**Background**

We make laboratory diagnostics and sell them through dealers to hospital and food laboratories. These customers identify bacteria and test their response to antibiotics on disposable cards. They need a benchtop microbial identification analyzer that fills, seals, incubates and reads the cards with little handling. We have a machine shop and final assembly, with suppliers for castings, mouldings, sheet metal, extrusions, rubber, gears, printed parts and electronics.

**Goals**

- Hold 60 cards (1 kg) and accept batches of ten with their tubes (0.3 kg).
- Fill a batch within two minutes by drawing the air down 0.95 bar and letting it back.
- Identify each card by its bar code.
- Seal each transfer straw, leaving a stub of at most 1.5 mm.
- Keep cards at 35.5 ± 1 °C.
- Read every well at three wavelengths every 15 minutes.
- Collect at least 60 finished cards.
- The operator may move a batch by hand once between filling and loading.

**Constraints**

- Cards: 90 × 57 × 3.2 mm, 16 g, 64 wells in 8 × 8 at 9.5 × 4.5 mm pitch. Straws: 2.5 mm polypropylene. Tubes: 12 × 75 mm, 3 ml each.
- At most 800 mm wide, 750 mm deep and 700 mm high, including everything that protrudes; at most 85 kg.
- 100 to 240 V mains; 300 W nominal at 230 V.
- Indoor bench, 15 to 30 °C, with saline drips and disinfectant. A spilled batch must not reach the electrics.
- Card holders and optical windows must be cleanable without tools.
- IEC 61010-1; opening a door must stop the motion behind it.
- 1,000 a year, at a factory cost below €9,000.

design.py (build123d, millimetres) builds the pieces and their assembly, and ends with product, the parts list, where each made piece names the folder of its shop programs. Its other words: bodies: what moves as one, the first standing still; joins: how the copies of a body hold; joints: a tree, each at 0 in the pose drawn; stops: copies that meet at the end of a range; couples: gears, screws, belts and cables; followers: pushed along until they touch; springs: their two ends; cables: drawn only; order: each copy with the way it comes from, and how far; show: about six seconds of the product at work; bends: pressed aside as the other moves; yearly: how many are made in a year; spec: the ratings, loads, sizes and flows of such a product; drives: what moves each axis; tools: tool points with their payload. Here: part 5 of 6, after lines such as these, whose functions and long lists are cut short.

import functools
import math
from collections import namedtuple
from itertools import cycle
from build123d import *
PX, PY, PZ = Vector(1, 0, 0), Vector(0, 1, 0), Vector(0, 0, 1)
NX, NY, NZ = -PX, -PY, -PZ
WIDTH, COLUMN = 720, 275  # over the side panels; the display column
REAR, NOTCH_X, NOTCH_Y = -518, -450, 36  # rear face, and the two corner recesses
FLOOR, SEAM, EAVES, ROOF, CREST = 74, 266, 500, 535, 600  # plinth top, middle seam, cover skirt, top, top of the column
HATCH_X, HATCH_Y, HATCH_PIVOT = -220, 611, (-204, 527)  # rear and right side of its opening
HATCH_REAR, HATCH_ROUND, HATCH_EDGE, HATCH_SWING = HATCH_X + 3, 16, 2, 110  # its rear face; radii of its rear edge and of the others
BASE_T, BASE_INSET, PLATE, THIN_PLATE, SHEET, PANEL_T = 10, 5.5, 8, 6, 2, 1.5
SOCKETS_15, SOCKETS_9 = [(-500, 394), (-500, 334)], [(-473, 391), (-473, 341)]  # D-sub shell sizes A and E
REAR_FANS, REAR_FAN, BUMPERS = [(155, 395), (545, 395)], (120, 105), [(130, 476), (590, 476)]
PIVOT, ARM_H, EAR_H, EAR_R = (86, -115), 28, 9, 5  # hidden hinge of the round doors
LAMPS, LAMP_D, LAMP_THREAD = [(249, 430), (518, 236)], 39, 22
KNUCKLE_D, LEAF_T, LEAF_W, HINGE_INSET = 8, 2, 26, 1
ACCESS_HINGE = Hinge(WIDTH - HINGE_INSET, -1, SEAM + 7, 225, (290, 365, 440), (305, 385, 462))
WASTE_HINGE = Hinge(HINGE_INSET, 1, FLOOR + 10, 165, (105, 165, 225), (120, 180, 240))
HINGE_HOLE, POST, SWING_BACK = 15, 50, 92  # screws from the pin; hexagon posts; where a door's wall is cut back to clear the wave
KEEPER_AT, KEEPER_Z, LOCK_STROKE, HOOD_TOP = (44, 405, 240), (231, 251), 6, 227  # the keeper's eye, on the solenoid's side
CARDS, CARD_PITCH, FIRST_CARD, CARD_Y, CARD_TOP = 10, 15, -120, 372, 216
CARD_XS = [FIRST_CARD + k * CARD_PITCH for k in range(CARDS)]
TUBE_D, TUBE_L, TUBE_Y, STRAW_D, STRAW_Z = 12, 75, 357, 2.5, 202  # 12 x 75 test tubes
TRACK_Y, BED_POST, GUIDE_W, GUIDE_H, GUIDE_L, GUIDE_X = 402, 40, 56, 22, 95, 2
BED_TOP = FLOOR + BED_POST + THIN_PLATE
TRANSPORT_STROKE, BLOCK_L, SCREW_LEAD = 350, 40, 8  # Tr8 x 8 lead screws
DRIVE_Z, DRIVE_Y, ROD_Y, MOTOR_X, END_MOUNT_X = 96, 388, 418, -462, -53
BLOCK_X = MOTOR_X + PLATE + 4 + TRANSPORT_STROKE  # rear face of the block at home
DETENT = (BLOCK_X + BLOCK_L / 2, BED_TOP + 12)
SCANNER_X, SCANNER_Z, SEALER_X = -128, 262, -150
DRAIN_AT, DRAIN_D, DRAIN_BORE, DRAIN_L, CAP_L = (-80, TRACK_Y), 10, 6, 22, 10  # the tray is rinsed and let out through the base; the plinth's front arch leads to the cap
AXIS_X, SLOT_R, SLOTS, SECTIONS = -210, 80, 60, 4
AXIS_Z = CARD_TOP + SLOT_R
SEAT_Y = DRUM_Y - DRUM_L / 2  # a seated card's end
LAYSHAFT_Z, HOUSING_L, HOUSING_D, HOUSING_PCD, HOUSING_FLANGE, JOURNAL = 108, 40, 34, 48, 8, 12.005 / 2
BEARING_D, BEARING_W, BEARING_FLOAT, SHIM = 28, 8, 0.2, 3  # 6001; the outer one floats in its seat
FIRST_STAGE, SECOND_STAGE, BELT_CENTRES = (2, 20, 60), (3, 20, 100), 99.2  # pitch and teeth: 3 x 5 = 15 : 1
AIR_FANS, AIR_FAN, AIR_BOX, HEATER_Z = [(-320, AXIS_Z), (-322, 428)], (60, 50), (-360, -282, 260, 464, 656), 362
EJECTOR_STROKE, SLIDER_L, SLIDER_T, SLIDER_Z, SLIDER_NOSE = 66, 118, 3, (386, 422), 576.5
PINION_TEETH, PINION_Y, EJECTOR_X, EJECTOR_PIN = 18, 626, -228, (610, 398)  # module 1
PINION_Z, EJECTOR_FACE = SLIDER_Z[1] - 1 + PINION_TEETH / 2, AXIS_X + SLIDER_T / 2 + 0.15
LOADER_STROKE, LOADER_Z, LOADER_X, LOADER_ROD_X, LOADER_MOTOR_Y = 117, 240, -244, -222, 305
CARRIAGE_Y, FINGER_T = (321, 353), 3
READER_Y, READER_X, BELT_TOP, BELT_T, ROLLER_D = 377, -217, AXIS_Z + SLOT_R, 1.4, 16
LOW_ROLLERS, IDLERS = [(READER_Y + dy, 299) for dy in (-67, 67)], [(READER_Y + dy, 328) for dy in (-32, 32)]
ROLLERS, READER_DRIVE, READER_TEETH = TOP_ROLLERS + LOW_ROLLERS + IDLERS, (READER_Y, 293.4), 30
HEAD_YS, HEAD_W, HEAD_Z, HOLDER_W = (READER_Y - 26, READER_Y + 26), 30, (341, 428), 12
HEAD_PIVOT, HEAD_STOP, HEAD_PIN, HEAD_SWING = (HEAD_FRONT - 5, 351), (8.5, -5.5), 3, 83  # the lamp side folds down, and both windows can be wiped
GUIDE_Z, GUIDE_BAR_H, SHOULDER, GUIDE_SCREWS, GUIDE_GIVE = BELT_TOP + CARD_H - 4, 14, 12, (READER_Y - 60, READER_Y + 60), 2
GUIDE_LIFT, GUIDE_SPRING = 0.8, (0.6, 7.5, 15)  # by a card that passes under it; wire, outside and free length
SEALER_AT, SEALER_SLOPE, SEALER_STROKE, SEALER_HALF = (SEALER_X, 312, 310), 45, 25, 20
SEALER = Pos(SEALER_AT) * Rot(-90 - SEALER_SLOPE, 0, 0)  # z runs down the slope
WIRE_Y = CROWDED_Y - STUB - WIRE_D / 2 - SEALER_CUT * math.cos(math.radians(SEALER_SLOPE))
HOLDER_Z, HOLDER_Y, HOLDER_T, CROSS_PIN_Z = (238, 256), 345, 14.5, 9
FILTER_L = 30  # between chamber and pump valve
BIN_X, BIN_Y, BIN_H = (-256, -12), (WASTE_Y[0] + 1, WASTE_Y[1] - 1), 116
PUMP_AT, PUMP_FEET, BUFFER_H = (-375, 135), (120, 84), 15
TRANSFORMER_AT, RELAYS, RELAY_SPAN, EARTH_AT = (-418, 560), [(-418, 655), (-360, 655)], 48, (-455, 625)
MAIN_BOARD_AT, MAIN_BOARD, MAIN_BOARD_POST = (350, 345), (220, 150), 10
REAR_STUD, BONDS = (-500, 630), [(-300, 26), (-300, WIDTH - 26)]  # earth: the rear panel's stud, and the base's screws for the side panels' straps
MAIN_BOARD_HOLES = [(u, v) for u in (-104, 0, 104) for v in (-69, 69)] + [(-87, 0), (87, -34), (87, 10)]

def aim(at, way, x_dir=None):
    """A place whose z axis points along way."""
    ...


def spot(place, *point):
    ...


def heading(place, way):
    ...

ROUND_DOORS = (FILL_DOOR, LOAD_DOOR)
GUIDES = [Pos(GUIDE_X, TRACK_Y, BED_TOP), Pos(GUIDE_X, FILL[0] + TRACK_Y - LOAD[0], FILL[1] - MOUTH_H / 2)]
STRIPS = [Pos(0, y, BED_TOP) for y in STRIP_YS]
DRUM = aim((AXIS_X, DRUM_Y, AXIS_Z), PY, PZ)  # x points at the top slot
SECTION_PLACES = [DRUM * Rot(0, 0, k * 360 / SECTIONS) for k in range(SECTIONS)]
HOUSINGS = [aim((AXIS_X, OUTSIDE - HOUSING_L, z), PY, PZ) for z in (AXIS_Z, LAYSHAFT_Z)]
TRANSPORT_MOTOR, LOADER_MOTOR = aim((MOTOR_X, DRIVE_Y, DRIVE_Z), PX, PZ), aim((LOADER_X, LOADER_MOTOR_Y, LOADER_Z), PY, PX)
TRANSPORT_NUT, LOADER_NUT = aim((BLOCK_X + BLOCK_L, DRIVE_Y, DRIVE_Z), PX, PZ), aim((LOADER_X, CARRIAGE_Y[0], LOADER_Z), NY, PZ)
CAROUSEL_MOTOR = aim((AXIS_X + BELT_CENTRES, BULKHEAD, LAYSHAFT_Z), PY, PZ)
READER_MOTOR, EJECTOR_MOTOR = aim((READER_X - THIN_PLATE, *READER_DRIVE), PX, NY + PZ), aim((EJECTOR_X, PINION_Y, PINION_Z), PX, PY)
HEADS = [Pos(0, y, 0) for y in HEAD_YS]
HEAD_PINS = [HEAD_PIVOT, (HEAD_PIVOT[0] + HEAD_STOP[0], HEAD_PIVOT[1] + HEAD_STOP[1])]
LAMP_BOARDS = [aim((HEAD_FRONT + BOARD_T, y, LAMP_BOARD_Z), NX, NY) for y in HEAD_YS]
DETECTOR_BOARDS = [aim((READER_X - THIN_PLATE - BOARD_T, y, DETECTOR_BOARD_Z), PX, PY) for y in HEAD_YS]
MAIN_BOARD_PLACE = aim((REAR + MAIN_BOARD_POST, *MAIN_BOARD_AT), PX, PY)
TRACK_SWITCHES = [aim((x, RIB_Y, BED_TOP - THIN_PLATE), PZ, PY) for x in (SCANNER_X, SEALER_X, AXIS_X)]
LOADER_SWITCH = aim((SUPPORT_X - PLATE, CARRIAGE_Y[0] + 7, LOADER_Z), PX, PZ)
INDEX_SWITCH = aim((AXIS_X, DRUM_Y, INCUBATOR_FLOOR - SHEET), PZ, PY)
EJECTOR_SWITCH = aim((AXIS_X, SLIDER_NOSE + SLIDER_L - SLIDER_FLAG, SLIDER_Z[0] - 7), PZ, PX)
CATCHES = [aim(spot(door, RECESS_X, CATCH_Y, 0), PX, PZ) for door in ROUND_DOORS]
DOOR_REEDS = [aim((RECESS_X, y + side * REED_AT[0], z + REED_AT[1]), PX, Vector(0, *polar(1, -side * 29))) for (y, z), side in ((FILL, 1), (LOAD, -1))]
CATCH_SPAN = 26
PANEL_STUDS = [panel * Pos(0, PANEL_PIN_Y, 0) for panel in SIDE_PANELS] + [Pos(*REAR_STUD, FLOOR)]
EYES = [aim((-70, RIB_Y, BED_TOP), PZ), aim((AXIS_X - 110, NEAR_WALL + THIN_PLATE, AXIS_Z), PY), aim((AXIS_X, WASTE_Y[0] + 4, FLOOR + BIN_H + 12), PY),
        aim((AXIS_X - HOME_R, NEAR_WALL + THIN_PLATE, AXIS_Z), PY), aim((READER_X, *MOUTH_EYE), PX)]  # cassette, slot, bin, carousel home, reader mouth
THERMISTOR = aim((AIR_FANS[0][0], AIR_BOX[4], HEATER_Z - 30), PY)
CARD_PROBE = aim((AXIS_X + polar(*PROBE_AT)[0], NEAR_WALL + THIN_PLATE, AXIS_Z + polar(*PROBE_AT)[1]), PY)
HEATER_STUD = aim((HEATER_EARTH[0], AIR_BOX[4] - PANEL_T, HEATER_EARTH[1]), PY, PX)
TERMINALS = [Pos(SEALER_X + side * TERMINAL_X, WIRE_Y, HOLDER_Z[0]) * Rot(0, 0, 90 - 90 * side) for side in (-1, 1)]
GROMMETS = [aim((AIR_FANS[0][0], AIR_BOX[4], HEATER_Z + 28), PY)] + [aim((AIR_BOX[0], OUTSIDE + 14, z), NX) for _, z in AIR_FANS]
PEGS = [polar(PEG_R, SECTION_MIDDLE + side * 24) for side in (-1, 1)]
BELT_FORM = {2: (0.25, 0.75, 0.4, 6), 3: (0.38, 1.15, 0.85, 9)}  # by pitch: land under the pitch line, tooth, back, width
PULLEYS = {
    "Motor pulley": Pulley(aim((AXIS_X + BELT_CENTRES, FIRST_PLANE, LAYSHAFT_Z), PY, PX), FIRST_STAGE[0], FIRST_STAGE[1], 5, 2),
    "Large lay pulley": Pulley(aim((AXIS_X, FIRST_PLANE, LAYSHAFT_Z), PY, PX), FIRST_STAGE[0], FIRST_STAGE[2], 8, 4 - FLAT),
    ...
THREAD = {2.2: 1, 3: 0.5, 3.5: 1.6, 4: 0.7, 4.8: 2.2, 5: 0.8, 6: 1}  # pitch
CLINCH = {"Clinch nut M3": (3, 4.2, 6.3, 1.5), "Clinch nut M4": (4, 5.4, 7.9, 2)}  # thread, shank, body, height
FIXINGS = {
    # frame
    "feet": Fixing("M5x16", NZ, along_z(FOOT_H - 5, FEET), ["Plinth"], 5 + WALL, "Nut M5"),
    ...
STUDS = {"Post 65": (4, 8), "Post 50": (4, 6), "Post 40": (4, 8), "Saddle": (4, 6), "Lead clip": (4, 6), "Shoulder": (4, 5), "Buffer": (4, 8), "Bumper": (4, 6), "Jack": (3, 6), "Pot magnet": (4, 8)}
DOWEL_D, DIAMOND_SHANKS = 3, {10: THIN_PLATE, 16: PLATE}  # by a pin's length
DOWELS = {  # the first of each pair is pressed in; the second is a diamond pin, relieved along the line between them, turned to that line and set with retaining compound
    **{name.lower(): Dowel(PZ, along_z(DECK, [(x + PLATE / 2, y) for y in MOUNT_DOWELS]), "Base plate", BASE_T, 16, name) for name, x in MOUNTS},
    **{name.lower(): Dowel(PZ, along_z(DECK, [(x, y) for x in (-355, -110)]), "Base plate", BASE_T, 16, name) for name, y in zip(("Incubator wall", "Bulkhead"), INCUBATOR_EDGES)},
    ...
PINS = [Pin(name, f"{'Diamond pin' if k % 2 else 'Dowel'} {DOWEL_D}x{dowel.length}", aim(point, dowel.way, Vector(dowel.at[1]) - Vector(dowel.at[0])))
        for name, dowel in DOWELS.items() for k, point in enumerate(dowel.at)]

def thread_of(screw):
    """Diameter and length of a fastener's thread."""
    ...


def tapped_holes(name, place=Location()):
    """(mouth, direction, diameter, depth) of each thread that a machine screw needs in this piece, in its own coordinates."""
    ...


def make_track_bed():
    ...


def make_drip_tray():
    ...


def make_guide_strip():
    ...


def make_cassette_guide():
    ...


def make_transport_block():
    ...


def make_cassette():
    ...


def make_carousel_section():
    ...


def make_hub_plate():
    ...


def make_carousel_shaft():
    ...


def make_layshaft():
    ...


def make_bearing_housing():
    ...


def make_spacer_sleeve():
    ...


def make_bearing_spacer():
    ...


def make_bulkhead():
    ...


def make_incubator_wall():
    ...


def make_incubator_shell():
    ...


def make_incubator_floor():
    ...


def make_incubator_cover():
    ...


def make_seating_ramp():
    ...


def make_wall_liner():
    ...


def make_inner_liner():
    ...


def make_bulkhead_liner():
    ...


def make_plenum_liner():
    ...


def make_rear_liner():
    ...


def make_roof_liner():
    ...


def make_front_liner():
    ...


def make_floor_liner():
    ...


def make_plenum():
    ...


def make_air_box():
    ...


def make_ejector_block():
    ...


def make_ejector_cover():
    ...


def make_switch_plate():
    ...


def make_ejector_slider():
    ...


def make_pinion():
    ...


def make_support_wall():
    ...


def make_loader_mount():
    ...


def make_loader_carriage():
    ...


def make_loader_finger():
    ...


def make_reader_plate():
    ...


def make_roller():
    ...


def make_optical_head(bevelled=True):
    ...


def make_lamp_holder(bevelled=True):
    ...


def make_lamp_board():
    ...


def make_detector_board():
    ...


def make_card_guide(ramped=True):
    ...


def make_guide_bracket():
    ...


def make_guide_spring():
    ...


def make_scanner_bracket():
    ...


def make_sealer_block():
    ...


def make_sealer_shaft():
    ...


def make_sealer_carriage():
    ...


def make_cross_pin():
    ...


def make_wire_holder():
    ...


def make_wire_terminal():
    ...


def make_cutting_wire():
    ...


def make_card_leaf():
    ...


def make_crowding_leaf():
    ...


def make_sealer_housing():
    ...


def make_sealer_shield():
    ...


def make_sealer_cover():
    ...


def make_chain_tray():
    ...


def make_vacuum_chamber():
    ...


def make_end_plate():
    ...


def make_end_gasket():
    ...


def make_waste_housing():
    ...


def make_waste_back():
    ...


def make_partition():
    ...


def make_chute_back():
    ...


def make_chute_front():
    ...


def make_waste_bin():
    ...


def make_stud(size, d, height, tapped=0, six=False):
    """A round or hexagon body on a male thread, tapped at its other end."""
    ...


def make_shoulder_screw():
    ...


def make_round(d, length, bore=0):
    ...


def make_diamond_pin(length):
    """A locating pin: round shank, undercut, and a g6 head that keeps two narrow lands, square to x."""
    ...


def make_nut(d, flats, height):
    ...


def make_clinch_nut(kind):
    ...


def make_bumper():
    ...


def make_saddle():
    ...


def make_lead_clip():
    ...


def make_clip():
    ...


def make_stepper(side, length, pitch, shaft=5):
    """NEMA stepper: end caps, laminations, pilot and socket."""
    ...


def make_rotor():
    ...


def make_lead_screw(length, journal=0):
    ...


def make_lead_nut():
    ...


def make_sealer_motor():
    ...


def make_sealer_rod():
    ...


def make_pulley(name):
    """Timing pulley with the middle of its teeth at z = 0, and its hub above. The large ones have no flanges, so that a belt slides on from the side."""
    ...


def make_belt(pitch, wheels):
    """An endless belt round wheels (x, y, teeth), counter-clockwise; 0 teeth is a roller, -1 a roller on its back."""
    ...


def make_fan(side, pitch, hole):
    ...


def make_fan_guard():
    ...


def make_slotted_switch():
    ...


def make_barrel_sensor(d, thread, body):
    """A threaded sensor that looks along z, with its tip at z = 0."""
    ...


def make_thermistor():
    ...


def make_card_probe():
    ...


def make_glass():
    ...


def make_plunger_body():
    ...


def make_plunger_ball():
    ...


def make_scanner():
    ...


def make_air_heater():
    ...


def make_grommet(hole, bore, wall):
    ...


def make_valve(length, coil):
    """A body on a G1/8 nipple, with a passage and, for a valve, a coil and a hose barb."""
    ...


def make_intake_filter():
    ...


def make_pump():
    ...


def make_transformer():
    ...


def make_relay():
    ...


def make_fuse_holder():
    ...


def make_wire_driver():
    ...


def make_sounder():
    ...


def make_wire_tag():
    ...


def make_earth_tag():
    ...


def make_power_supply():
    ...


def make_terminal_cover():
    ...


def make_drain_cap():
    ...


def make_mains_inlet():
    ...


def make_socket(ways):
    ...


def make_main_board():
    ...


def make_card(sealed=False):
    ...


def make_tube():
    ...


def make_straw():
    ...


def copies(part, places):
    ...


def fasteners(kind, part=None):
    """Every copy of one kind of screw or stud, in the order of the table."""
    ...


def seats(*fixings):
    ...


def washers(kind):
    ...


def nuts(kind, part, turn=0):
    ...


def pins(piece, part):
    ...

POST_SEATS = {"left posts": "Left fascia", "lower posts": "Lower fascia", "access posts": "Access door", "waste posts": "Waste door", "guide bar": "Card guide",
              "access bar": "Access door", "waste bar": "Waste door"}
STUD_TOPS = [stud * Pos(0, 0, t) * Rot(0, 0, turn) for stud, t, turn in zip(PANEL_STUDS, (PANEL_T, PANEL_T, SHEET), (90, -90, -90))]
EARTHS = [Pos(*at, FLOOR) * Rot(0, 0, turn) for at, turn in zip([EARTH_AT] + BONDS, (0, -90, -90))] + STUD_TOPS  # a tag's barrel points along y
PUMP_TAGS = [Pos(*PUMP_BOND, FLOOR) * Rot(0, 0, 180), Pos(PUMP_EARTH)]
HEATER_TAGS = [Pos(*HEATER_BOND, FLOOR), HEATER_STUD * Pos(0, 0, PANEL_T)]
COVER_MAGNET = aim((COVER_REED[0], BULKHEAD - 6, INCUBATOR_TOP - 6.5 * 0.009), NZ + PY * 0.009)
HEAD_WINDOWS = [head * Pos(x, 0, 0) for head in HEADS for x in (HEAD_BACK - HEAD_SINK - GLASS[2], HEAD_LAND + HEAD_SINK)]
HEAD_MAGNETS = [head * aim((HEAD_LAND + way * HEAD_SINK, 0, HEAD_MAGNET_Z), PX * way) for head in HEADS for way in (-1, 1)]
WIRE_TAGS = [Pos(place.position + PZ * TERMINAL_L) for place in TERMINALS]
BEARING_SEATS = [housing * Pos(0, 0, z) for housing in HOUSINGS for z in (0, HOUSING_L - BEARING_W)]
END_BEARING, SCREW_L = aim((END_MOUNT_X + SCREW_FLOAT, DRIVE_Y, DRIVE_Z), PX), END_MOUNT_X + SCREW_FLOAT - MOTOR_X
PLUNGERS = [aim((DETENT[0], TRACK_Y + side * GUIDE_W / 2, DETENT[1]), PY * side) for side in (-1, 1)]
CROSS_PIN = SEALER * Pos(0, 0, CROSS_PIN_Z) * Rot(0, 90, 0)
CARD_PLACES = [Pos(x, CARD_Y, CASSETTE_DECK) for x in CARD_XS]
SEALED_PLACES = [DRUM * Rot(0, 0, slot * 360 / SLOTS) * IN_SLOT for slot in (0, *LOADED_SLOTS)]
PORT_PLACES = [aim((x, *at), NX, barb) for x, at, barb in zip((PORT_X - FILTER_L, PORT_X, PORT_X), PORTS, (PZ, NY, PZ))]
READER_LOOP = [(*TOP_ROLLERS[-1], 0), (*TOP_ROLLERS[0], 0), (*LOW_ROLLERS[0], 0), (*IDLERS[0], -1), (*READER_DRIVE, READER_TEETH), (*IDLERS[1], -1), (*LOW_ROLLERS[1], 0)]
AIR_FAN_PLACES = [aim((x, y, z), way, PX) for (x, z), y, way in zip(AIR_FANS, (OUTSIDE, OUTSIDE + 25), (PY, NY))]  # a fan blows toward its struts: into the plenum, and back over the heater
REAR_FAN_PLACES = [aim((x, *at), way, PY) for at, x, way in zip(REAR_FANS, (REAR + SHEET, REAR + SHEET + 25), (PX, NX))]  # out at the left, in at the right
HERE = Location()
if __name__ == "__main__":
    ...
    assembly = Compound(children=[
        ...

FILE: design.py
        TRANSPORT_NUT * make_lead_nut(),  # Transport nut
        END_BEARING * make_round(16, 5, 8.6),  # End bearing outer ring
        END_BEARING * make_round(8.5, 5, 5),  # End bearing inner ring
        aim((MOTOR_X, ROD_Y, DRIVE_Z), PX) * make_round(8, END_MOUNT_X + PLATE - MOTOR_X),  # Transport rod
        HERE * make_transport_block(),  # Transport block
        *copies(make_plunger_body(), PLUNGERS),  # Plunger body
        *copies(make_plunger_ball(), PLUNGERS),  # Plunger ball
        HERE * make_track_bed(),  # Track bed
        HERE * make_drip_tray(),  # Drip tray
        Pos(*DRAIN_AT, FLOOR - DRAIN_L) * make_drain_cap(),  # Drain cap
        *copies(make_guide_strip(), STRIPS),  # Guide strip
        *copies(make_cassette_guide(), GUIDES),  # Cassette guide
        *copies(make_slotted_switch(), TRACK_SWITCHES + [LOADER_SWITCH, INDEX_SWITCH, EJECTOR_SWITCH]),  # Slotted switch
        *copies(make_barrel_sensor(6, THIN_PLATE, 12), EYES),  # Reflex sensor
        HERE * make_cassette(),  # Cassette
        *copies(make_card(), CARD_PLACES),  # Card
        *copies(make_card(sealed=True), SEALED_PLACES),  # Sealed card
        *copies(make_tube(), [Pos(x, TUBE_Y, BED_TOP + 2) for x in CARD_XS]),  # Test tube
        *copies(make_straw(), [Pos(x, 0, 0) for x in CARD_XS]),  # Straw
        HERE * make_scanner_bracket(),  # Scanner bracket
        HERE * make_scanner(),  # Barcode scanner
        HERE * make_sealer_housing(),  # Sealer housing
        HERE * make_sealer_shield(),  # Sealer shield
        HERE * make_sealer_cover(),  # Sealer cover
        HERE * make_chain_tray(),  # Chain tray
        SEALER * make_sealer_block(),  # Sealer block
        SEALER * make_sealer_shaft(),  # Sealer shaft
        SEALER * make_sealer_motor(),  # Sealer motor
        SEALER * make_sealer_rod(),  # Sealer rod
        HERE * make_sealer_carriage(),  # Sealer carriage
        CROSS_PIN * make_cross_pin(),  # Cross pin
        *copies(make_clip(), [CROSS_PIN * Pos(0, 0, z) for z in (-12.7, 12.1)]),  # Clip
        HERE * make_wire_holder(),  # Wire holder
        *copies(make_wire_terminal(), TERMINALS),  # Wire terminal
        *copies(make_wire_tag(), WIRE_TAGS),  # Wire tag
        Pos(SEALER_X, WIRE_Y, HOLDER_Z[0]) * make_cutting_wire(),  # Cutting wire
        HERE * make_wire_driver(),  # Wire driver
        HERE * make_card_leaf(),  # Card leaf
        HERE * make_crowding_leaf(),  # Crowding leaf
        HERE * make_support_wall(),  # Support wall
        HERE * make_loader_mount(),  # Loader mount
        LOADER_MOTOR * make_stepper(42.3, 34, 31, 8),  # Loader motor
        LOADER_MOTOR * make_lead_screw(160),  # Loader screw
        LOADER_NUT * make_lead_nut(),  # Loader nut
        aim((LOADER_ROD_X, LOADER_MOTOR_Y, LOADER_Z), PY) * make_round(6, 170),  # Loader rod
        HERE * make_loader_carriage(),  # Loader carriage
        HERE * make_loader_finger(),  # Loader finger
        HERE * make_bulkhead(),  # Bulkhead
        HERE * make_incubator_wall(),  # Incubator wall
        HERE * make_incubator_shell(),  # Incubator shell
        HERE * make_incubator_floor(),  # Incubator floor
        HERE * make_incubator_cover(),  # Incubator cover
        HERE * make_seating_ramp(),  # Seating ramp
        COVER_MAGNET * make_round(8, 3),  # Cover magnet
        HERE * make_wall_liner(),  # Wall liner
        HERE * make_inner_liner(),  # Inner liner
        HERE * make_bulkhead_liner(),  # Bulkhead liner
        HERE * make_plenum_liner(),  # Plenum liner
        HERE * make_rear_liner(),  # Rear liner
        HERE * make_roof_liner(),  # Roof liner
        HERE * make_front_liner(),  # Front liner
        HERE * make_floor_liner(),  # Floor liner
        CARD_PROBE * make_card_probe(),  # Card probe
        *copies(make_bearing_housing(), HOUSINGS),  # Bearing housing
        *copies(make_round(BEARING_D, BEARING_W, 17.2), BEARING_SEATS),  # Bearing outer ring
        *copies(make_round(17.1, BEARING_W, 12), BEARING_SEATS),  # Bearing inner ring
        *copies(make_bearing_spacer(), [housing * Pos(0, 0, BEARING_W) for housing in HOUSINGS]),  # Bearing spacer
        DRUM * make_carousel_shaft(),  # Carousel shaft
        DRUM * make_hub_plate(),  # Hub plate
        *copies(make_round(4, 10), [place * Pos(*at, -2.5) for place in SECTION_PLACES for at in PEGS]),  # Hub peg
        *copies(make_carousel_section(), SECTION_PLACES),  # Carousel section

        HOUSINGS[0] * Pos(0, 0, HOUSING_L) * make_spacer_sleeve(),  # Spacer sleeve
        HOUSINGS[1] * make_layshaft(),  # Layshaft
        HOUSINGS[1] * Pos(0, 0, HOUSING_L) * make_round(14, SHIM, 8.1),  # Shim
        CAROUSEL_MOTOR * make_stepper(42.3, 40, 31),  # Carousel motor
        CAROUSEL_MOTOR * make_rotor(),  # Carousel rotor
        PULLEYS["Motor pulley"].place * make_pulley("Motor pulley"),  # Motor pulley
        PULLEYS["Large lay pulley"].place * make_pulley("Large lay pulley"),  # Large lay pulley
        PULLEYS["Small lay pulley"].place * make_pulley("Small lay pulley"),  # Small lay pulley
        PULLEYS["Carousel pulley"].place * make_pulley("Carousel pulley"),  # Carousel pulley
        PULLEYS["Large lay pulley"].place * make_belt(FIRST_STAGE[0], [(0, 0, FIRST_STAGE[2]), (BELT_CENTRES, 0, FIRST_STAGE[1])]),  # First belt
        PULLEYS["Small lay pulley"].place * make_belt(SECOND_STAGE[0], [(0, 0, SECOND_STAGE[1]), (0, AXIS_Z - LAYSHAFT_Z, SECOND_STAGE[2])]),  # Second belt
        DRUM * make_plenum(),  # Plenum
        HERE * make_air_box(),  # Air box
        *copies(make_fan(*AIR_FAN, 4.5), AIR_FAN_PLACES),  # Air fan
        HERE * make_air_heater(),  # Air heater
        *copies(make_grommet(9, 6, PANEL_T), GROMMETS),  # Grommet
        THERMISTOR * make_thermistor(),  # Thermistor
        *copies(make_nut(4, 7, 3.2), [THERMISTOR * Pos(0, 0, -PANEL_T - 3.2)] + [top * Pos(0, 0, 1.3) for top in STUD_TOPS + HEATER_TAGS[1:]]),  # Nut M4
        HERE * make_ejector_block(),  # Ejector block
        HERE * make_ejector_cover(),  # Ejector cover
        HERE * make_switch_plate(),  # Switch plate
        HERE * make_ejector_slider(),  # Ejector slider
        aim((EJECTOR_X + 1.5, *EJECTOR_PIN), PX) * make_round(4, 18),  # Ejector pin
        EJECTOR_MOTOR * make_stepper(35.2, 28, 26),  # Ejector motor
        EJECTOR_MOTOR * make_rotor(),  # Ejector rotor
        aim((AXIS_X, PINION_Y, PINION_Z), PX, PY) * make_pinion(),  # Pinion
        HERE * make_reader_plate(),  # Reader plate
        READER_MOTOR * make_stepper(42.3, 34, 31),  # Reader motor
        READER_MOTOR * make_rotor(),  # Reader rotor
        PULLEYS["Reader pulley"].place * make_pulley("Reader pulley"),  # Reader pulley
        *copies(make_roller(), seats("rollers")),  # Roller
        aim((AXIS_X, 0, 0), PX, PY) * make_belt(2, READER_LOOP),  # Reader belt
        *copies(make_optical_head(), HEADS),  # Optical head
        *copies(make_lamp_holder(), HEADS),  # Lamp holder
        *copies(make_glass(), HEAD_WINDOWS),  # Head window
        *copies(make_round(8, 3), HEAD_MAGNETS),  # Head magnet
        *copies(make_round(HEAD_PIN, HEAD_W), [head * aim((x, -HEAD_W / 2, z), PY) for head in HEADS for x, z in HEAD_PINS]),  # Head pin
        *copies(make_lamp_board(), LAMP_BOARDS),  # Lamp board
        *copies(make_detector_board(), DETECTOR_BOARDS),  # Detector board
        HERE * make_card_guide(),  # Card guide
        HERE * make_guide_bracket(),  # Guide bracket
        *copies(make_guide_spring(), seats("guide bar")),  # Guide spring
        HERE * make_waste_housing(),  # Waste housing
        HERE * make_waste_back(),  # Waste back
        HERE * make_partition(),  # Partition
        HERE * make_chute_back(),  # Chute back
        HERE * make_chute_front(),  # Chute front
        HERE * make_waste_bin(),  # Waste bin
        HERE * make_vacuum_chamber(),  # Vacuum chamber
        HERE * make_end_gasket(),  # End gasket
        HERE * make_end_plate(),  # End plate
        *copies(make_round(9, 0.8, 4.3), [Pos(point) for point in FIXINGS["chamber guide"].at]),  # Sealing washer
        PORT_PLACES[0] * Pos(0, 0, -FILTER_L) * make_intake_filter(),  # Intake filter
        PORT_PLACES[0] * make_valve(24, 30),  # Pump valve
        PORT_PLACES[1] * make_valve(24, 30),  # Vent valve
        PORT_PLACES[2] * make_valve(30, 0),  # Pressure sensor
        HERE * make_pump(),  # Vacuum pump
        Pos(*TRANSFORMER_AT, FLOOR) * make_transformer(),  # Transformer
        *copies(make_relay(), [Pos(*at, FLOOR) for at in RELAYS]),  # Relay
        HERE * make_fuse_holder(),  # Fuse holder
        *copies(make_round(4, 12), PANEL_STUDS + [HEATER_STUD]),  # Earth stud
        *copies(make_round(8, 0.5, 4.3), EARTHS + PUMP_TAGS + HEATER_TAGS),  # Toothed washer
        *copies(make_earth_tag(), [place * Pos(0, 0, 0.5) for place in EARTHS + PUMP_TAGS + HEATER_TAGS]),  # Earth tag
        HERE * make_power_supply(),  # Power supply
        HERE * make_terminal_cover(),  # Terminal cover
        HERE * make_mains_inlet(),  # Mains inlet
        HERE * make_sounder(),  # Sounder
        MAIN_BOARD_PLACE * make_main_board(),  # Main board
        *copies(make_fan(*REAR_FAN, 3.8), REAR_FAN_PLACES),  # Rear fan
        *copies(make_fan_guard(), [aim((REAR, *at), NX, PY) for at in REAR_FANS]),  # Fan guard
        *copies(make_socket(15), [aim((x, NOTCH_Y, z), NY, PZ) for x, z in SOCKETS_15]),  # Socket 15
        *copies(make_socket(9), [aim((x, NOTCH_Y, z), NY, PZ) for x, z in SOCKETS_9]),  # Socket 9
        *fasteners("Post 65", make_stud("Post 65", 7, 65, 10, True)),  # Post 65
        *fasteners("Post 50", make_stud("Post 50", 7, POST, 10, True)),  # Post 50
        *fasteners("Post 40", make_stud("Post 40", 7, BED_POST, 10, True)),  # Post 40
        *copies(make_round(4.2, MAIN_BOARD_POST, 3), [MAIN_BOARD_PLACE * Pos(*at, -MAIN_BOARD_POST) for at in MAIN_BOARD_HOLES]),  # Standoff
        *fasteners("Saddle", make_saddle()),  # Saddle
        *fasteners("Lead clip", make_lead_clip()),  # Lead clip
        *pins("Dowel 3x10", make_round(DOWEL_D, 10)),  # Dowel 3x10
        *pins("Dowel 3x16", make_round(DOWEL_D, 16)),  # Dowel 3x16
        *pins("Diamond pin 3x10", make_diamond_pin(10)),  # Diamond pin 3x10
        *pins("Diamond pin 3x16", make_diamond_pin(16)),  # Diamond pin 3x16
        *nuts("Clinch nut M3", make_clinch_nut("Clinch nut M3")),  # Clinch nut M3
        *nuts("Clinch nut M4", make_clinch_nut("Clinch nut M4")),  # Clinch nut M4
        *nuts("Nut M3", make_nut(3, 5.5, 2.4), 30),  # Nut M3
        *washers("Washer M3"),  # Washer M3
        *washers("Large washer M3"),  # Large washer M3
        *washers("Washer M4"),  # Washer M4
        *washers("Thick washer M4"),  # Thick washer M4
        *fasteners("Buffer", make_stud("Buffer", 15, BUFFER_H, 6)),  # Buffer
        *fasteners("Bumper", make_bumper()),  # Bumper
        *fasteners("Jack", make_stud("Jack", 5, 5, 4, True)),  # Jack screw
        *fasteners("Pot magnet", make_stud("Pot magnet", 12, KNUCKLE_D)),  # Pot magnet
        *fasteners("Thumb M4x8", make_stud("Thumb M4x8", 16, 8)),  # Thumb screw
        *fasteners("Shoulder", make_shoulder_screw()),  # Shoulder screw
        *fasteners("M3x6"),  # Screw M3x6
        *fasteners("M3x8"),  # Screw M3x8
        *fasteners("M3x10"),  # Screw M3x10
        *fasteners("M3x12"),  # Screw M3x12
        *fasteners("M3x16"),  # Screw M3x16
        *fasteners("M3x20"),  # Screw M3x20
        *fasteners("M4x6"),  # Screw M4x6
        *fasteners("M4x8"),  # Screw M4x8
        *fasteners("M4x10"),  # Screw M4x10
        *fasteners("M4x12"),  # Screw M4x12
        *fasteners("M4x16"),  # Screw M4x16
        *fasteners("M4x20"),  # Screw M4x20
        *fasteners("M4x25"),  # Screw M4x25
        *fasteners("M4x30"),  # Screw M4x30
        *fasteners("M5x10"),  # Screw M5x10
        *fasteners("M5x16"),  # Screw M5x16
        *fasteners("Flat M5x16"),  # Countersunk screw
        *fasteners("M6x70"),  # Screw M6x70
        *fasteners("T2.2x6.5"),  # Tapping screw 2.2x6.5
        *fasteners("T3.5x13"),  # Tapping screw 3.5x13
        *fasteners("T4.8x16"),  # Tapping screw 4.8x16
        *fasteners("Set M3x3"),  # Set screw M3x3
        *fasteners("Set M3x5"),  # Set screw M3x5
        *fasteners("Set M4x8"),  # Set screw M4x8
    ])


# ================================================================ the product
def named(piece, *numbers):
    return [f"{piece}-{n}" for n in numbers or (1,)]


def one(*pieces):
    return [f"{piece}-1" for piece in pieces]


def fastener_name(kind):
    special = {"Thumb M4x8": "Thumb screw", "Shoulder": "Shoulder screw", "Jack": "Jack screw", "Flat M5x16": "Countersunk screw"}
    return special.get(kind) or (kind if kind in STUDS else f"Screw {kind}" if kind[0] == "M" else f"Set screw {kind[4:]}" if kind[0] == "S" else f"Tapping screw {kind[1:]}")


def numbered(piece_of, joints):
    """The copies' names of the piece that each of these screwed joints takes."""
    names, count = {}, {}
    for name, row in FIXINGS.items():
        piece = piece_of(row)
        first = count.get(piece, 0)
        count[piece] = first + len(row.at)
        names[name] = named(piece, *range(first + 1, count[piece] + 1))
    return [copy for name in joints for copy in names[name]]


def screws(*fixings):
    return numbered(lambda fixing: fastener_name(fixing.screw), fixings)


def dowels(*joints):
    return [f"{pin.piece}-{sum(other.piece == pin.piece for other in PINS[:k + 1])}" for k, pin in enumerate(PINS) if pin.joint in joints]


def nuts_of(*fixings):
    return numbered(lambda fixing: fixing.into, fixings)


def inserts(posts):
    first = sum(len(FIXINGS[name].at) for name in list(POST_SEATS)[:list(POST_SEATS).index(posts)])
    return named("Insert", *range(first + 1, first + len(FIXINGS[posts].at) + 1))


def thread(d, start, way, length, male=False, pitch=None):
    return {"male": male, "d": d, "pitch": pitch or THREAD[d], "from": list(Vector(start)), "to": list(Vector(start) + way * length)}


def threads(name, place=HERE, reach=1000, deepest=10):
    return [thread(d, mouth, way, min(depth, deepest)) for mouth, way, d, depth in tapped_holes(name, place) if mouth.length < reach]


def bought(what, material, finish, grams, threads=(), **more):
    return {"bought": what, "material": material, "finish": finish, "grams": grams, **({"threads": list(threads)} if threads else {}), **more}


def stud(kind, what, material, finish, grams, top=0, tapped=0):
    d, length = thread_of(kind)
    return bought(what, material, finish, grams, [thread(d, (0, 0, 0), NZ, length, True)] + ([thread(d, (0, 0, top), NZ, tapped)] if tapped else []))


def stepper(name, rotor, what, place, grams, rotor_grams):
    return {name: bought(what, "laminated steel", "black paint", grams, threads(name, place)), rotor: bought(what, "stainless steel 304", "steel", rotor_grams)}


LINERS = {"Wall liner": "Incubator wall", "Inner liner": "Incubator wall", "Bulkhead liner": "Bulkhead", "Plenum liner": "Bulkhead", "Rear liner": "Incubator shell",
          "Roof liner": "Incubator shell", "Front liner": "Incubator floor", "Floor liner": "Incubator floor"}
CREAM, SLATE = "#e9e6da paint", "#66768a paint"
MADE = {
    ("ABS V0", CREAM): ["Top cover", "Hatch", "Left fascia", "Lower fascia", "Access door", "Waste door", "Door shell"],
    ("ABS V0", SLATE): ["Plinth"],
    ("ABS V0", "#66768a plastic"): ["Control panel", "Waste bin", "Drip tray"],
    ("ABS V0", "#e9e6da plastic"): ["Rear cover"],
    ("ABS V0", "#2e3338 plastic"): ["Incubator cover", "Plenum"],
    ("ABS", "#b9bcc0 plastic"): ["Cassette", "Carousel section"],
    ("silicone", "#d5d8dc plastic"): ["Keymat", "Door seal"],
    ("rubber EPDM", "black rubber"): ["End gasket"],
    ("foam", "black rubber"): list(LINERS),
    ("steel DC01", CREAM): ["Side panel", "Rear panel"],
    ("steel DC01", "#8d9094 paint"): ["Waste housing"],
    ("mild steel S235", "zinc steel"): ["Access hinge bar", "Waste hinge bar"],
    ("aluminium 6061-T6", "aluminium"): ["Base plate", "Partition", "Support wall", "Bulkhead", "Incubator wall", "Track bed", "Motor mount", "End mount", "Loader mount", "Reader plate",
                                          "Hub plate", "End plate", "Side rail", "Middle rail", "Door plate", "Hinge clevis", "Lock keeper", "Ejector block", "Sealer block", "Bearing housing", "Spacer sleeve",
                                          "Bearing spacer", "Switch plate"],
    ("aluminium 6061-T6", CREAM): ["Front wall"],
    ("aluminium 6061-T6", "black aluminium"): ["Optical head", "Lamp holder"],
    ("aluminium 6061-T6", "dark grey aluminium"): ["Sealer carriage"],
    ("aluminium 6063-T6", "aluminium"): ["Vacuum chamber", "Hinge arm"],
    ("aluminium 5052-H32", "aluminium"): ["Incubator shell", "Incubator floor", "Air box", "Guide bracket", "Scanner bracket", "Waste back"],
    ("stainless steel 304", "stainless steel"): ["Load hood", "Sealer housing", "Sealer shield", "Sealer cover", "Chain tray", "Chute back", "Chute front", "Loader finger", "Ejector cover",
                                                 "Cutting wire", "Hatch stay"],
    ("stainless spring steel 301", "stainless steel"): ["Card leaf", "Crowding leaf", "Guide spring"],
    ("stainless steel 303", "stainless steel"): ["Carousel shaft", "Layshaft", "Sealer shaft", "Cross pin"],
    ("acetal (POM)", "white plastic"): ["Guide strip", "Cassette guide", "Transport block", "Loader carriage", "Ejector slider", "Card guide", "Roller", "Seating ramp"],
    ("phenolic laminate", "#6b4a2b plastic"): ["Wire holder"],
    ("brass C360", "brass"): ["Pinion", "Wire terminal"],
    ("FR4", "green"): ["Main board", "Key board", "Lamp board", "Detector board"],
}
PIECES = {name: {"folder": name.lower().replace(" ", "_"), "material": material, "finish": finish} for (material, finish), names in MADE.items() for name in names}
PIECES["Card leaf"]["flexible"] = PIECES["Crowding leaf"]["flexible"] = True
PIECES["Cross pin"]["threads"] = [thread(3, (2.5, 0, 0), NX, 5)]
TRANSPORT_DRIVE, LOADER_DRIVE = "lead screw stepper motor 17 x 48, Tr8 x 8, 1.7 A, with nut", "lead screw stepper motor 17 x 34, Tr8 x 8, 1.3 A, with nut"
# the lock is drawn as current holds it, with the load door free; it is fed like this while the front is built
SEALER_DRIVE, LOCK = "linear stepper actuator 26 mm, 24 V, 0.3 A, 25 N", "pull solenoid 24 V 3 W, continuous duty, stroke 6, spring pushes its plunger out"
PLUNGER = "ball plunger M8 x 16, light spring, 4 to 8 N"
POWER_SUPPLY = "enclosed power supply 100 to 240 V, 24 V 8.5 A 200 W, with fixed terminal cover"
PIECES |= {
    **{fastener_name(f.screw): {"bought": {"M": f"ISO7380 {f.screw}", "S": f"ISO4026 {f.screw[4:]}", "F": f"ISO10642 {f.screw[5:]}", "T": f"TAPPING {f.screw[1:]}"}[f.screw[0]]}
       for f in FIXINGS.values() if f.screw not in STUDS and not f.screw.startswith("Thumb")},
    **{f"Post {height}": stud(f"Post {height}", f"hexagon standoff M{d} x {height}, male and female", "brass", "nickel", grams, height, tapped) for height, d, grams, tapped in ((65, 4, 23, 10), (50, 4, 17, 10), (40, 4, 14, 10))},
    "Buffer": stud("Buffer", "rubber buffer 15 x 15, M4 male and female", "rubber NR", "black rubber", 7, BUFFER_H, 6),
    "Bumper": stud("Bumper", "rubber bumper 30 x 30, M4", "rubber NR", "black rubber", 28),
    "Jack screw": stud("Jack", "D-sub jack screw M3", "brass", "nickel", 1),
    "Pot magnet": stud("Pot magnet", "pot magnet 12 x 8, M4 stud", "steel", "nickel", 7),
    "Thumb screw": stud("Thumb M4x8", "knurled thumb screw M4 x 8, plastic head", "steel", "black plastic", 3),
    "Shoulder screw": stud("Shoulder", "shoulder screw 5 x 12, M4", "stainless steel 303", "steel", 4),
    "Saddle": stud("Saddle", "snap-in cable saddle 14, M4 stud", "PA6", "white plastic", 1),
    "Lead clip": stud("Lead clip", "snap-in cable clip 6, M4 stud", "PA6", "white plastic", 1),
    **{f"Nut M{d}": {"bought": f"ISO4032 M{d}"} for d in (3, 4, 5)},
    **{f"Washer M{d}": {"bought": f"ISO7089 M{d}"} for d in (3, 4)},
    "Large washer M3": bought("large washer ISO 7093 M3", "steel", "zinc steel", 0.35),
    "Thick washer M4": bought("thick washer DIN 7349 M4", "steel", "zinc steel", 1.2),
    **{f"Clinch nut M{d}": {"bought": f"CLINCH M{d}"} for d in (3, 4)},
    "Standoff": {"bought": "STANDOFF M3x10"}, "Earth stud": {"bought": "STUD M4x12"}, "Insert": {"bought": "INSERT M4x8"}, "Clip": {"bought": "DIN6799 3.2"}, "Sealing washer": {"bought": "NYLON M4"},
    "Panel pin": {"bought": "ISO2338 4x14"}, "Hinge pin": {"bought": "ISO2338 5x45"}, "Hub peg": {"bought": "ISO2338 4x10"}, "Ejector pin": {"bought": "ISO2338 4x18"},
    "Stay pin": {"bought": "ISO2338 8x55"}, "Head pin": {"bought": "ISO2338 3x30"}, **{f"Dowel 3x{length}": {"bought": f"ISO2338 3x{length}"} for length in (10, 16)},
    **{f"{name} magnet": {"bought": f"MAGNET {size}"} for name, size in (("Door", "8x3"), ("Head", "8x3"), ("Cover", "8x3"), ("Wall", "10x6"), ("Hatch", "12x8"))},
    **{f"Diamond pin 3x{length}": bought(f"diamond locating pin 3 x {length}, round shank {shank} long", "hardened steel", "steel", length / 20) for length, shank in DIAMOND_SHANKS.items()},
    "Door bumper": {"bought": "FOOT 14x4"},
    "Head window": bought("window glass 36 x 8 x 1", "glass", "clear", 0.7),
    "Hatch pin": bought("half-length grooved pin ISO 8745 4 x 28", "stainless steel 303", "steel", 2.8),
    **{f"Bearing {ring} ring": {"bought": "BEARING 6001"} for ring in ("outer", "inner")},
    **{f"End bearing {ring} ring": {"bought": "BEARING 625"} for ring in ("outer", "inner")},
    "Shim": bought("spacer ring 8 x 14 x 3", "steel", "steel", 2.4),
    "Foot": bought("rubber foot 25 x 12 with steel washer", "rubber NBR", "black rubber", 7),
    "Drain cap": bought("push-on rubber cap for tube 10", "rubber EPDM", "black rubber", 1),
    "Grommet": bought("rubber grommet, hole 9, bore 6", "silicone", "black rubber", 1),
    "Loom grommet": bought("rubber grommet, hole 25, bore 20, wall 8", "rubber EPDM", "black rubber", 3),
    "Transport rod": bought("hardened shaft 8 h6 x 417", "hardened shaft steel", "chrome", 164),
    "Loader rod": bought("hardened shaft 6 h6 x 170", "hardened shaft steel", "chrome", 38),
    **{f"{door} hinge {leaf} leaf": bought(f"piano hinge 50 x 2, {hinge.length} long", "stainless steel 304", "stainless steel", round(hinge.length * 0.55))
       for door, hinge in (("Access", ACCESS_HINGE), ("Waste", WASTE_HINGE)) for leaf in ("fixed", "moving")},
    **stepper("Transport motor", "Transport screw", TRANSPORT_DRIVE, TRANSPORT_MOTOR, 340, 150),
    **stepper("Loader motor", "Loader screw", LOADER_DRIVE, LOADER_MOTOR, 214, 60),
    "Transport nut": bought(TRANSPORT_DRIVE, "brass", "brass", 14), "Loader nut": bought(LOADER_DRIVE, "brass", "brass", 14),
    **stepper("Carousel motor", "Carousel rotor", "stepper motor NEMA 17 x 40, 1.5 A, 0.42 N m", CAROUSEL_MOTOR, 274, 6),
    **stepper("Reader motor", "Reader rotor", "stepper motor NEMA 17 x 34, 1.3 A, 0.26 N m", READER_MOTOR, 214, 6),
    **stepper("Ejector motor", "Ejector rotor", "stepper motor NEMA 14 x 28, 0.8 A, 0.12 N m", EJECTOR_MOTOR, 124, 6),
    "Sealer motor": bought(SEALER_DRIVE, "steel", "zinc steel", 48),
    "Sealer rod": bought(SEALER_DRIVE, "stainless steel 303", "steel", 6, [thread(3, (0, 0, CROSS_PIN_Z + 2), NZ, 4.5, True)]),
    **{name: bought(f"timing pulley {'GT2' if p.pitch == 2 else 'HTD 3M'}, {p.teeth} teeth, bore {p.bore}", "aluminium 6061-T6", "aluminium", grams,
                    [thread(3, (p.bore / 2, 0, BELT_FORM[p.pitch][3] / 2 + 5), PX, max(5, 8 - p.bore / 2))]) for (name, p), grams in zip(PULLEYS.items(), (6, 32, 12, 230, 10))},
    "First belt": bought("timing belt GT2, 6 wide, endless, 280 long", "rubber", "black rubber", 3, flexible=True),
    "Second belt": bought("timing belt HTD 3M, 9 wide, endless, 564 long", "rubber", "black rubber", 11, flexible=True),
    "Reader belt": bought("timing belt GT2, 6 wide, endless, 640 long, grip back", "rubber", "black rubber", 7, flexible=True),
    "Plunger body": bought(PLUNGER, "stainless steel 303", "steel", 4.8, [thread(8, (0, 0, 0), NZ, 16, True, 1.25)]), "Plunger ball": bought(PLUNGER, "hardened steel", "steel", 0.4),
    "Lock solenoid": bought(LOCK, "steel", "zinc steel", 40, threads("Lock solenoid")), "Lock plunger": bought(LOCK, "steel", "steel", 5),
    "Door catch": bought("magnetic catch 38 x 11 with M3 brass inserts, 20 N", "PA6", "grey plastic", 6, threads("Door catch", CATCHES[0], CATCH_SPAN, 4)),
    "Door switch": bought("flat reed switch 38 x 11 with M3 brass inserts, 0.5 A", "PA6", "grey plastic", 3, threads("Door switch", DOOR_REEDS[0], CATCH_SPAN, 4)),
    "Reed switch": bought("reed switch M6, 0.5 A", "brass", "nickel", 6, [thread(6, (0, 0, 0), NZ, PLATE - 1, True, 0.5)]),
    "Reflex sensor": bought("reflective light sensor M6, 24 V 20 mA", "brass", "nickel", 6, [thread(6, (0, 0, 0), NZ, THIN_PLATE, True, 0.5)]),
    "Slotted switch": bought("slotted optical switch, gap 5, 5 V 20 mA", "PC", "black plastic", 2),
    "Thermistor": bought("NTC probe 10 k, M4", "stainless steel 304", "steel", 3, [thread(4, (0, 0, 0), NZ, 6, True)]),
    "Card probe": bought("NTC air probe 10 k, glass bead on a plastic M6 stem", "PBT-GF30 V0", "black plastic", 2, [thread(6, (0, 0, 0), NZ, THIN_PLATE, True, 0.5)]),
    "Barcode scanner": bought("barcode scan module 5 V 0.3 A, serial", "zinc", "black paint", 60, threads("Barcode scanner")),
    "Signal lamp": bought("LED signal lamp 22 mm, 24 V 20 mA", "PC", "#4f86c6 plastic", 14, [thread(LAMP_THREAD, (0, 0, 0), NZ, 22, True, 1)]),
    "Lamp nut": bought("lock nut M22 x 1", "PA6", "black plastic", 2, [thread(LAMP_THREAD, (0, 0, 0), PZ, 5, False, 1)]),
    "Display": bought("graphic LCD module 160 x 128, 5 V 0.2 A", "glass", "#5f7468 plastic", 120),
    "Air fan": bought("fan 60 x 25, 24 V 2 W", "PBT-GF30 V0", "black plastic", 65),
    "Rear fan": bought("fan 120 x 25, 24 V 4 W", "PBT-GF30 V0", "black plastic", 170),
    "Fan guard": bought("fan guard 120 with filter", "PA6", "black plastic", 45),
    "Air heater": bought("finned PTC air heater 230 V 150 W with thermostat and thermal fuse", "aluminium 6063-T6", "aluminium", 130, threads("Air heater")),
    **{name: bought(f"{kind} 2/2, G1/8 with sealing ring, 24 V 4 W, for vacuum", "brass", "brass", 130, [thread(9.73, (0, 0, 0), NZ, 7, True, 0.907)])
       for name, kind in (("Pump valve", "solenoid valve"), ("Vent valve", "filtered proportional solenoid valve"))},
    "Intake filter": bought("in-line filter G1/8 with sealing ring, hydrophobic membrane", "PP", "white plastic", 9,
                            [thread(9.73, (0, 0, 0), NZ, 7, True, 0.907), thread(9.73, (0, 0, FILTER_L), NZ, 8, False, 0.907)]),
    "Pressure sensor": bought("absolute pressure sensor G1/8 with sealing ring, 0 to 1.6 bar, 5 V", "stainless steel 304", "steel", 50, [thread(9.73, (0, 0, 0), NZ, 7, True, 0.907)]),
    "Vacuum pump": bought("two-stage diaphragm vacuum pump 230 V 120 W, 20 l/min, with thermal cut-out", "aluminium A380", "grey paint", 4200, threads("Vacuum pump")),
    "Transformer": bought("toroidal autotransformer 100, 120, 220, 240 V, 300 VA, with thermal fuse", "laminated steel", "black plastic", 2600),
    "Relay": bought("solid state relay 240 V 10 A, input 3 to 32 V, with cover", "PBT-GF30 V0", "black plastic", 90),
    "Wire driver": bought("constant-current step-down module, 24 V in, 0.5 to 5 V and up to 10 A out, with enable input and current monitor", "aluminium 6063-T6", "black aluminium", 85),
    "Fuse holder": bought("covered fuse holder 5 x 20 with fuse T 1.6 A 250 V", "PA6 V0", "black plastic", 9),
    "Sounder": bought("piezo sounder 50 x 50, 24 V 20 mA", "ABS V0", "black plastic", 18, threads("Sounder")),
    "Toothed washer": bought("toothed lock washer DIN 6797 M4", "spring steel", "zinc steel", 0.15),
    "Earth tag": bought("ring terminal M4", "copper", "tin", 1),
    "Wire tag": bought("flag ring terminal M3", "copper", "tin", 0.7),
    "Power supply": bought(POWER_SUPPLY, "aluminium 5052-H32", "aluminium", 720, threads("Power supply")), "Terminal cover": bought(POWER_SUPPLY, "PC V0", "black plastic", 5),
    "Mains inlet": bought("IEC 60320 C14 inlet 250 V 10 A with switch, two fuses T 6.3 A, filter and voltage selector", "PA6 V0", "black plastic", 110),
    **{f"Socket {ways}": bought(f"D-sub socket, {ways} ways", "steel", "nickel", ways - 2) for ways in (15, 9)},
    "Card": bought("test card, 64 wells", "PS", "#cfd8dc plastic", 16, prop=True),
    "Sealed card": bought("test card, 64 wells, with its sealed stub", "PS", "#cfd8dc plastic", 16, prop=True),
    "Test tube": bought("test tube 12 x 75", "PS", "clear", 5, prop=True),
    "Straw": bought("transfer tube 2.5", "PP", "#3c6fc4 plastic", 0.2, prop=True, flexible=True),
}

ROLLER_NAMES, HOLDER_NAMES = [f"roller {k + 1}" for k in range(len(ROLLERS))], ("first lamp holder", "second lamp holder")
TOP_CARD, *WAITING = named("Sealed card", *range(1, len(SEALED_PLACES) + 1))
ALL, STANDOFFS = range(1, CARDS + 1), named("Standoff", *range(1, len(MAIN_BOARD_HOLES) + 1))


def round_door(name, n):
    return named("Door shell", n) + named("Door plate", n) + named("Hinge arm", n) + named("Door magnet", 2 * n - 1, 2 * n) + screws(f"{name} shell", f"{name} arm")


def hinged_door(name):
    bar = inserts(f"{name} bar") + screws(f"{name} bar") + numbered(lambda fixing: fixing.washer, [f"{name} bar"])
    return one(*[f"{name.title()} {piece}" for piece in ("door", "hinge bar", "hinge moving leaf")]) + bar + inserts(f"{name} posts") + screws(f"{name} posts", f"{name} leaf", f"{name} magnets")


BODIES = {
    "cabinet": one("Base plate"),
    "transport": one("Transport block", "Transport nut") + named("Plunger body", 1, 2) + screws("transport nut"),
    "transport screw": one("Transport screw", "End bearing inner ring"),
    "left ball": named("Plunger ball", 1), "right ball": named("Plunger ball", 2),
    "cassette": one("Cassette") + named("Card", *ALL[1:]) + named("Test tube", *ALL) + named("Straw", *ALL),
    "first card": one("Card"),
    "sealer": one("Sealer carriage", "Sealer rod", "Cross pin", "Wire holder", "Cutting wire", "Card leaf") + named("Clip", 1, 2) + named("Wire terminal", 1, 2) + named("Wire tag", 1, 2)
    + screws("wire holder", "wire clamp, rear", "wire clamp, front", "wire tags"),
    "loader": one("Loader carriage", "Loader nut", "Loader finger") + screws("loader nut", "finger"),
    "loader screw": one("Loader screw"),
    "carousel": one("Carousel shaft", "Hub plate", "Bearing spacer", "Spacer sleeve", "Carousel pulley") + named("Bearing inner ring", 1, 2) + named("Carousel section", 1, 2, 3, 4) + named("Hub peg", *range(1, 9))
    + WAITING + screws("hub", "sections", "Carousel pulley"),
    "layshaft": one("Layshaft", "Shim", "Large lay pulley", "Small lay pulley") + named("Bearing inner ring", 3, 4) + named("Bearing spacer", 2) + screws("Large lay pulley", "Small lay pulley"),
    "carousel rotor": one("Carousel rotor", "Motor pulley") + screws("Motor pulley"),
    "top card": [TOP_CARD],
    "ejector": one("Ejector slider"),
    "pinion": one("Ejector rotor", "Pinion") + screws("pinion"),
    "reader": one("Reader rotor", "Reader pulley") + screws("Reader pulley"),
    **{name: named("Roller", k + 1) for k, name in enumerate(ROLLER_NAMES)},
    **{name: named("Lamp holder", n) + named("Lamp board", n) + named("Head window", 2 * n) + named("Head magnet", 2 * n) + screws("lamps")[2 * n - 2:2 * n] for n, name in enumerate(HOLDER_NAMES, 1)},
    "card guide": one("Card guide") + inserts("guide bar") + screws("guide bar"),
    "lock": one("Lock plunger"),
    "fill door": round_door("fill", 1) + one("Door seal"),
    "load door": round_door("load", 2) + one("Lock keeper") + screws("keeper"),
    "access door": hinged_door("access"), "waste door": hinged_door("waste"),
    "hatch": one("Hatch", "Hatch magnet", "Hatch stay") + screws("stay"), "bin": one("Waste bin"),
}


def joined(how, others, *hosts):
    """Each of the others to its host; several hosts share them evenly."""
    return [[other, hosts[k * len(hosts) // len(others)], how] for k, other in enumerate(others)]


JOINS = [
    *joined("press", named("Panel pin", 1, 2, 3, 4), "Base plate-1"), *joined("press", named("Hatch pin", 1, 2), "Top cover-1"), *joined("press", named("Hinge pin", 1, 2), *named("Hinge clevis", 1, 2)),
    *joined("press", named("Hub peg", *range(1, 9)), "Hub plate-1"), *joined("press", one("Ejector pin"), "Ejector block-1"), *joined("press", one("Sealer shaft"), "Sealer block-1"),
    *joined("press", one("Stay pin"), "Middle rail-1"), *joined("press", named("Head pin", 1, 2, 3, 4), *named("Optical head", 1, 2)),
    *[join for name, dowel in DOWELS.items() for how, pins in (("press", dowels(name)[::2]), ("glue", dowels(name)[1::2])) for join in joined(how, pins, *one(dowel.tight_in))],
    *[join for posts, host in POST_SEATS.items() for join in joined("press", inserts(posts), *one(host))],
    *[join for name, fixing in FIXINGS.items() if fixing.into in CLINCH for join in joined("press", nuts_of(name), *one(fixing.through[-1]))],
    *joined("press", STANDOFFS + named("Earth stud", 3), "Rear panel-1"), *joined("press", named("Earth stud", 1, 2, 4), *named("Side panel", 1, 2), "Air box-1"),
    *joined("glue", named("Bearing outer ring", 1, 3), *named("Bearing housing", 1, 2)), *joined("press", named("Bearing inner ring", 1, 2, 3, 4), "Carousel shaft-1", "Layshaft-1"),
    *joined("press", one("End bearing inner ring"), "Transport screw-1"), *joined("press", one("Drain cap"), "Drip tray-1"),
    *joined("press", named("Wire terminal", 1, 2), "Wire holder-1"), *joined("snap", named("Clip", 1, 2), "Cross pin-1"),
    *joined("glue", named("Door magnet", 1, 2, 3, 4), *named("Door plate", 1, 2)), *joined("glue", named("Wall magnet", 1, 2), "Front wall-1"),
    *joined("glue", one("Access hinge bar", "Waste hinge bar", "Hatch magnet", "Control panel"), *one("Access door", "Waste door", "Hatch", "Left fascia")),  # methacrylate; the bars are screwed as well
    *joined("glue", one("Door seal"), "Door plate-1"),  # silicone adhesive
    *joined("glue", one(*LINERS, "Door bumper"), *one(*LINERS.values(), "Lower fascia")),  # self-adhesive
    *joined("glue", one("Cover magnet"), "Incubator cover-1"),
    *[join for piece in ("Head window", "Head magnet") for first, host in ((1, "Optical head"), (2, "Lamp holder")) for join in joined("glue", named(piece, first, first + 2), *named(host, 1, 2))],
    *joined("snap", named("Grommet", 1, 2, 3), "Air box-1"), *joined("snap", named("Loom grommet", 1, 2), "Front wall-1"),
    *joined("rests", named("Card", *ALL[1:]) + named("Test tube", *ALL), "Cassette-1"), *joined("rests", named("Straw", *ALL), *named("Test tube", *ALL)),
]


def joint(name, kind, at, axis, limits=None, on="cabinet", **more):
    return {"name": name, "type": kind, "on": on, "moves": name, "at": list(Vector(at)), "axis": list(axis), **({"range": list(limits)} if limits else {}), **more}


DOOR_SWING, PANEL_SWING = 90, 160
TO_LOADER = FIRST_CARD - AXIS_X

JOINTS = [
    joint("transport", "slide", (BLOCK_X, ROD_Y, DRIVE_Z), NX, (-1.8, TRANSPORT_STROKE + 2.3)),
    joint("transport screw", "hinge", TRANSPORT_MOTOR.position, PX),
    *[joint(name, "slide", place.position, heading(place, NZ), (0, 1.5), "transport") for name, place in zip(("left ball", "right ball"), PLUNGERS)],
    joint("cassette", "slide", (DETENT[0], TRACK_Y, BED_TOP), PX, (0, 260), "transport", comes_out=True, after={"load door": DOOR_SWING}, holds_by=one("Plunger ball", "Cassette")),
    joint("first card", "slide", CARD_PLACES[0].position, PY, (0, SEAT_Y - CARD_Y), "cassette", comes_out=True, after={"transport": TO_LOADER}),
    joint("sealer", "slide", SEALER.position, heading(SEALER, PZ), (0, SEALER_STROKE)),
    joint("loader", "slide", (LOADER_ROD_X, CARRIAGE_Y[0], LOADER_Z), PY, (0, LOADER_STROKE)),
    joint("loader screw", "hinge", LOADER_MOTOR.position, PY),
    joint("carousel", "hinge", DRUM.position, PY),
    joint("layshaft", "hinge", HOUSINGS[1].position, PY),
    joint("carousel rotor", "hinge", CAROUSEL_MOTOR.position, PY),
    joint("top card", "slide", (AXIS_X, SEAT_Y, BELT_TOP), NY, (0, 290), "carousel", comes_out=True, after={"card guide": GUIDE_LIFT}),
    joint("ejector", "slide", (AXIS_X, *EJECTOR_PIN), NY, (0, EJECTOR_STROKE), after={"card guide": GUIDE_LIFT, "top card": EJECTOR_STROKE}),
    joint("pinion", "hinge", EJECTOR_MOTOR.position, PX),
    joint("reader", "hinge", READER_MOTOR.position, PX),
    *[joint(name, "hinge", (AXIS_X, *at), PX) for name, at in zip(ROLLER_NAMES, ROLLERS)],
    *[joint(name, "hinge", (HEAD_PIVOT[0], y, HEAD_PIVOT[1]), PY, (0, HEAD_SWING), holds_by="hand") for name, y in zip(HOLDER_NAMES, HEAD_YS)],
    joint("card guide", "slide", (AXIS_X, READER_Y, GUIDE_Z), PZ, (0, GUIDE_GIVE)),
    joint("lock", "slide", KEEPER_AT, NY, (0, LOCK_STROKE)),
    *[joint(f"{name} door", "hinge", spot(door, *PIVOT, 0), heading(door, NZ), (0, DOOR_SWING)) for name, door in zip(("fill", "load"), ROUND_DOORS)],
    *[joint(f"{name} door", "hinge", (KNUCKLE_D / 2, hinge.y, hinge.z), NZ * hinge.way, (0, PANEL_SWING)) for name, hinge in (("access", ACCESS_HINGE), ("waste", WASTE_HINGE))],
    joint("hatch", "hinge", (HATCH_PIVOT[0], COLUMN, HATCH_PIVOT[1]), NY, (0, HATCH_SWING), holds_by="hand"),
    joint("bin", "slide", (BIN_X[0], sum(BIN_Y) / 2, FLOOR), PX, (0, 300), comes_out=True, after={"waste door": DOOR_SWING}),
]
STOPS = [
    {"joint": "hatch", "at": HATCH_SWING, "between": one("Hatch stay", "Stay pin")},
    {"joint": "cassette", "at": 0, "between": one("Cassette", "Transport block")},
    *[{"joint": name, "at": HEAD_SWING, "between": named("Lamp holder", n) + named("Head pin", 2 * n)} for n, name in enumerate(HOLDER_NAMES, 1)],
]
COUPLES = [
    *[{"follows": f"{name} screw", "drive": name, "ratio": way * 360 / SCREW_LEAD, "between": one(f"{name.title()} screw", f"{name.title()} nut"), "unit": True} for name, way in (("transport", 1), ("loader", -1))],
    {"follows": "layshaft", "drive": "carousel", "between": one("Small lay pulley", "Carousel pulley"), "belt": "Second belt-1"},
    {"follows": "carousel rotor", "drive": "layshaft", "between": one("Motor pulley", "Large lay pulley"), "belt": "First belt-1"},
    {"follows": "pinion", "drive": "ejector", "ratio": -math.degrees(2 / PINION_TEETH), "between": one("Pinion", "Ejector slider")},
    *[{"follows": name, "drive": "reader", "between": [f"Roller-{k + 1}", "Reader pulley-1"], "belt": "Reader belt-1", **({"crossed": True} if ROLLERS[k] in IDLERS else {})} for k, name in enumerate(ROLLER_NAMES)],
]
DRIVES = [  # peak: what the motor gives at its driver's current, less the losses of screw or belts
    {"joint": "transport", "by": one("Transport motor", "Transport screw"), "rated": 60, "peak": 90, "speed": 50},
    {"joint": "sealer", "by": one("Sealer motor", "Sealer rod"), "rated": 20, "peak": 25, "speed": 20},
    {"joint": "loader", "by": one("Loader motor", "Loader screw"), "rated": 30, "peak": 60, "speed": 60},
    {"joint": "carousel", "by": one("Carousel motor", "Carousel rotor"), "rated": 2, "peak": 4, "speed": 30},
    {"joint": "ejector", "by": one("Ejector motor", "Ejector rotor"), "rated": 8, "peak": 12, "speed": 80},
    {"joint": "reader", "by": one("Reader motor", "Reader rotor"), "rated": 0.15, "peak": 0.2, "speed": 600},
    {"joint": "lock", "by": one("Lock solenoid", "Lock plunger"), "rated": 2, "peak": 4, "speed": 100},
]


# ---------------------------------------------------------------- order of assembly
def put(what, way=None, travel=20, **more):
    what = what if isinstance(what, list) else [what if what[0] == "@" or what[-1].isdigit() and "-" in what else f"{what}-1"]
    return [{"put": what, **({"from": list(way), "travel": travel} if way else {}), **more}]


def fix(*fixings):
    steps = []
    for name in fixings:
        fixing = FIXINGS[name]
        steps += put(numbered(lambda other: other.washer, [name]), fixing.way, 2) if fixing.washer else []
        steps += put(screws(name), fixing.way, thread_of(fixing.screw)[1] + fixing.sunk + 2)
        steps += put(nuts_of(name), -fixing.way, 12) if fixing.into == "Nut M3" else []
    return steps


def clinch(*fixings):
    return [step for name in fixings for step in put(nuts_of(name), -FIXINGS[name].way, 3)]


def earth(n):
    """The earth stud of a coated panel, with its tag."""
    k = len(BONDS) + 1 + n
    return put(f"Earth stud-{n}", NZ, 14) + put(f"Toothed washer-{k}", PZ, 14) + put(f"Earth tag-{k}", PZ, 14) + put(f"Nut M4-{n + 1}", PZ, 14)


def group(name, steps, way=None, travel=20, **more):
    """Built aside, then brought in as one."""
    return [{"group": name, "steps": steps}] + put(f"@{name}", way, travel, **more)


def wind(belt):  # an endless belt goes on slack, from the side, and is taken up by its motor or layshaft
    return put(belt, in_place="wound")


def motor(name, rotor, way, travel):
    return put(one(name, rotor), way, travel) + fix(name.lower())


def pulley(name, way):
    return put(name, way, 45) + fix(name)


def spindle(n, shaft, name):
    """Each bearing is pressed onto the shaft by its inner ring, and its outer ring slides into the housing."""
    rings = [named("Bearing outer ring", k) + named("Bearing inner ring", k) for k in (2 * n - 1, 2 * n)]
    steps = put(shaft) + put(rings[0], PY, 90) + put(f"Bearing housing-{n}", PY, 90) + put(f"Bearing spacer-{n}", PY, 80) + put(rings[1], PY, 55)
    return group(name, steps, NY, 55) + fix(name)
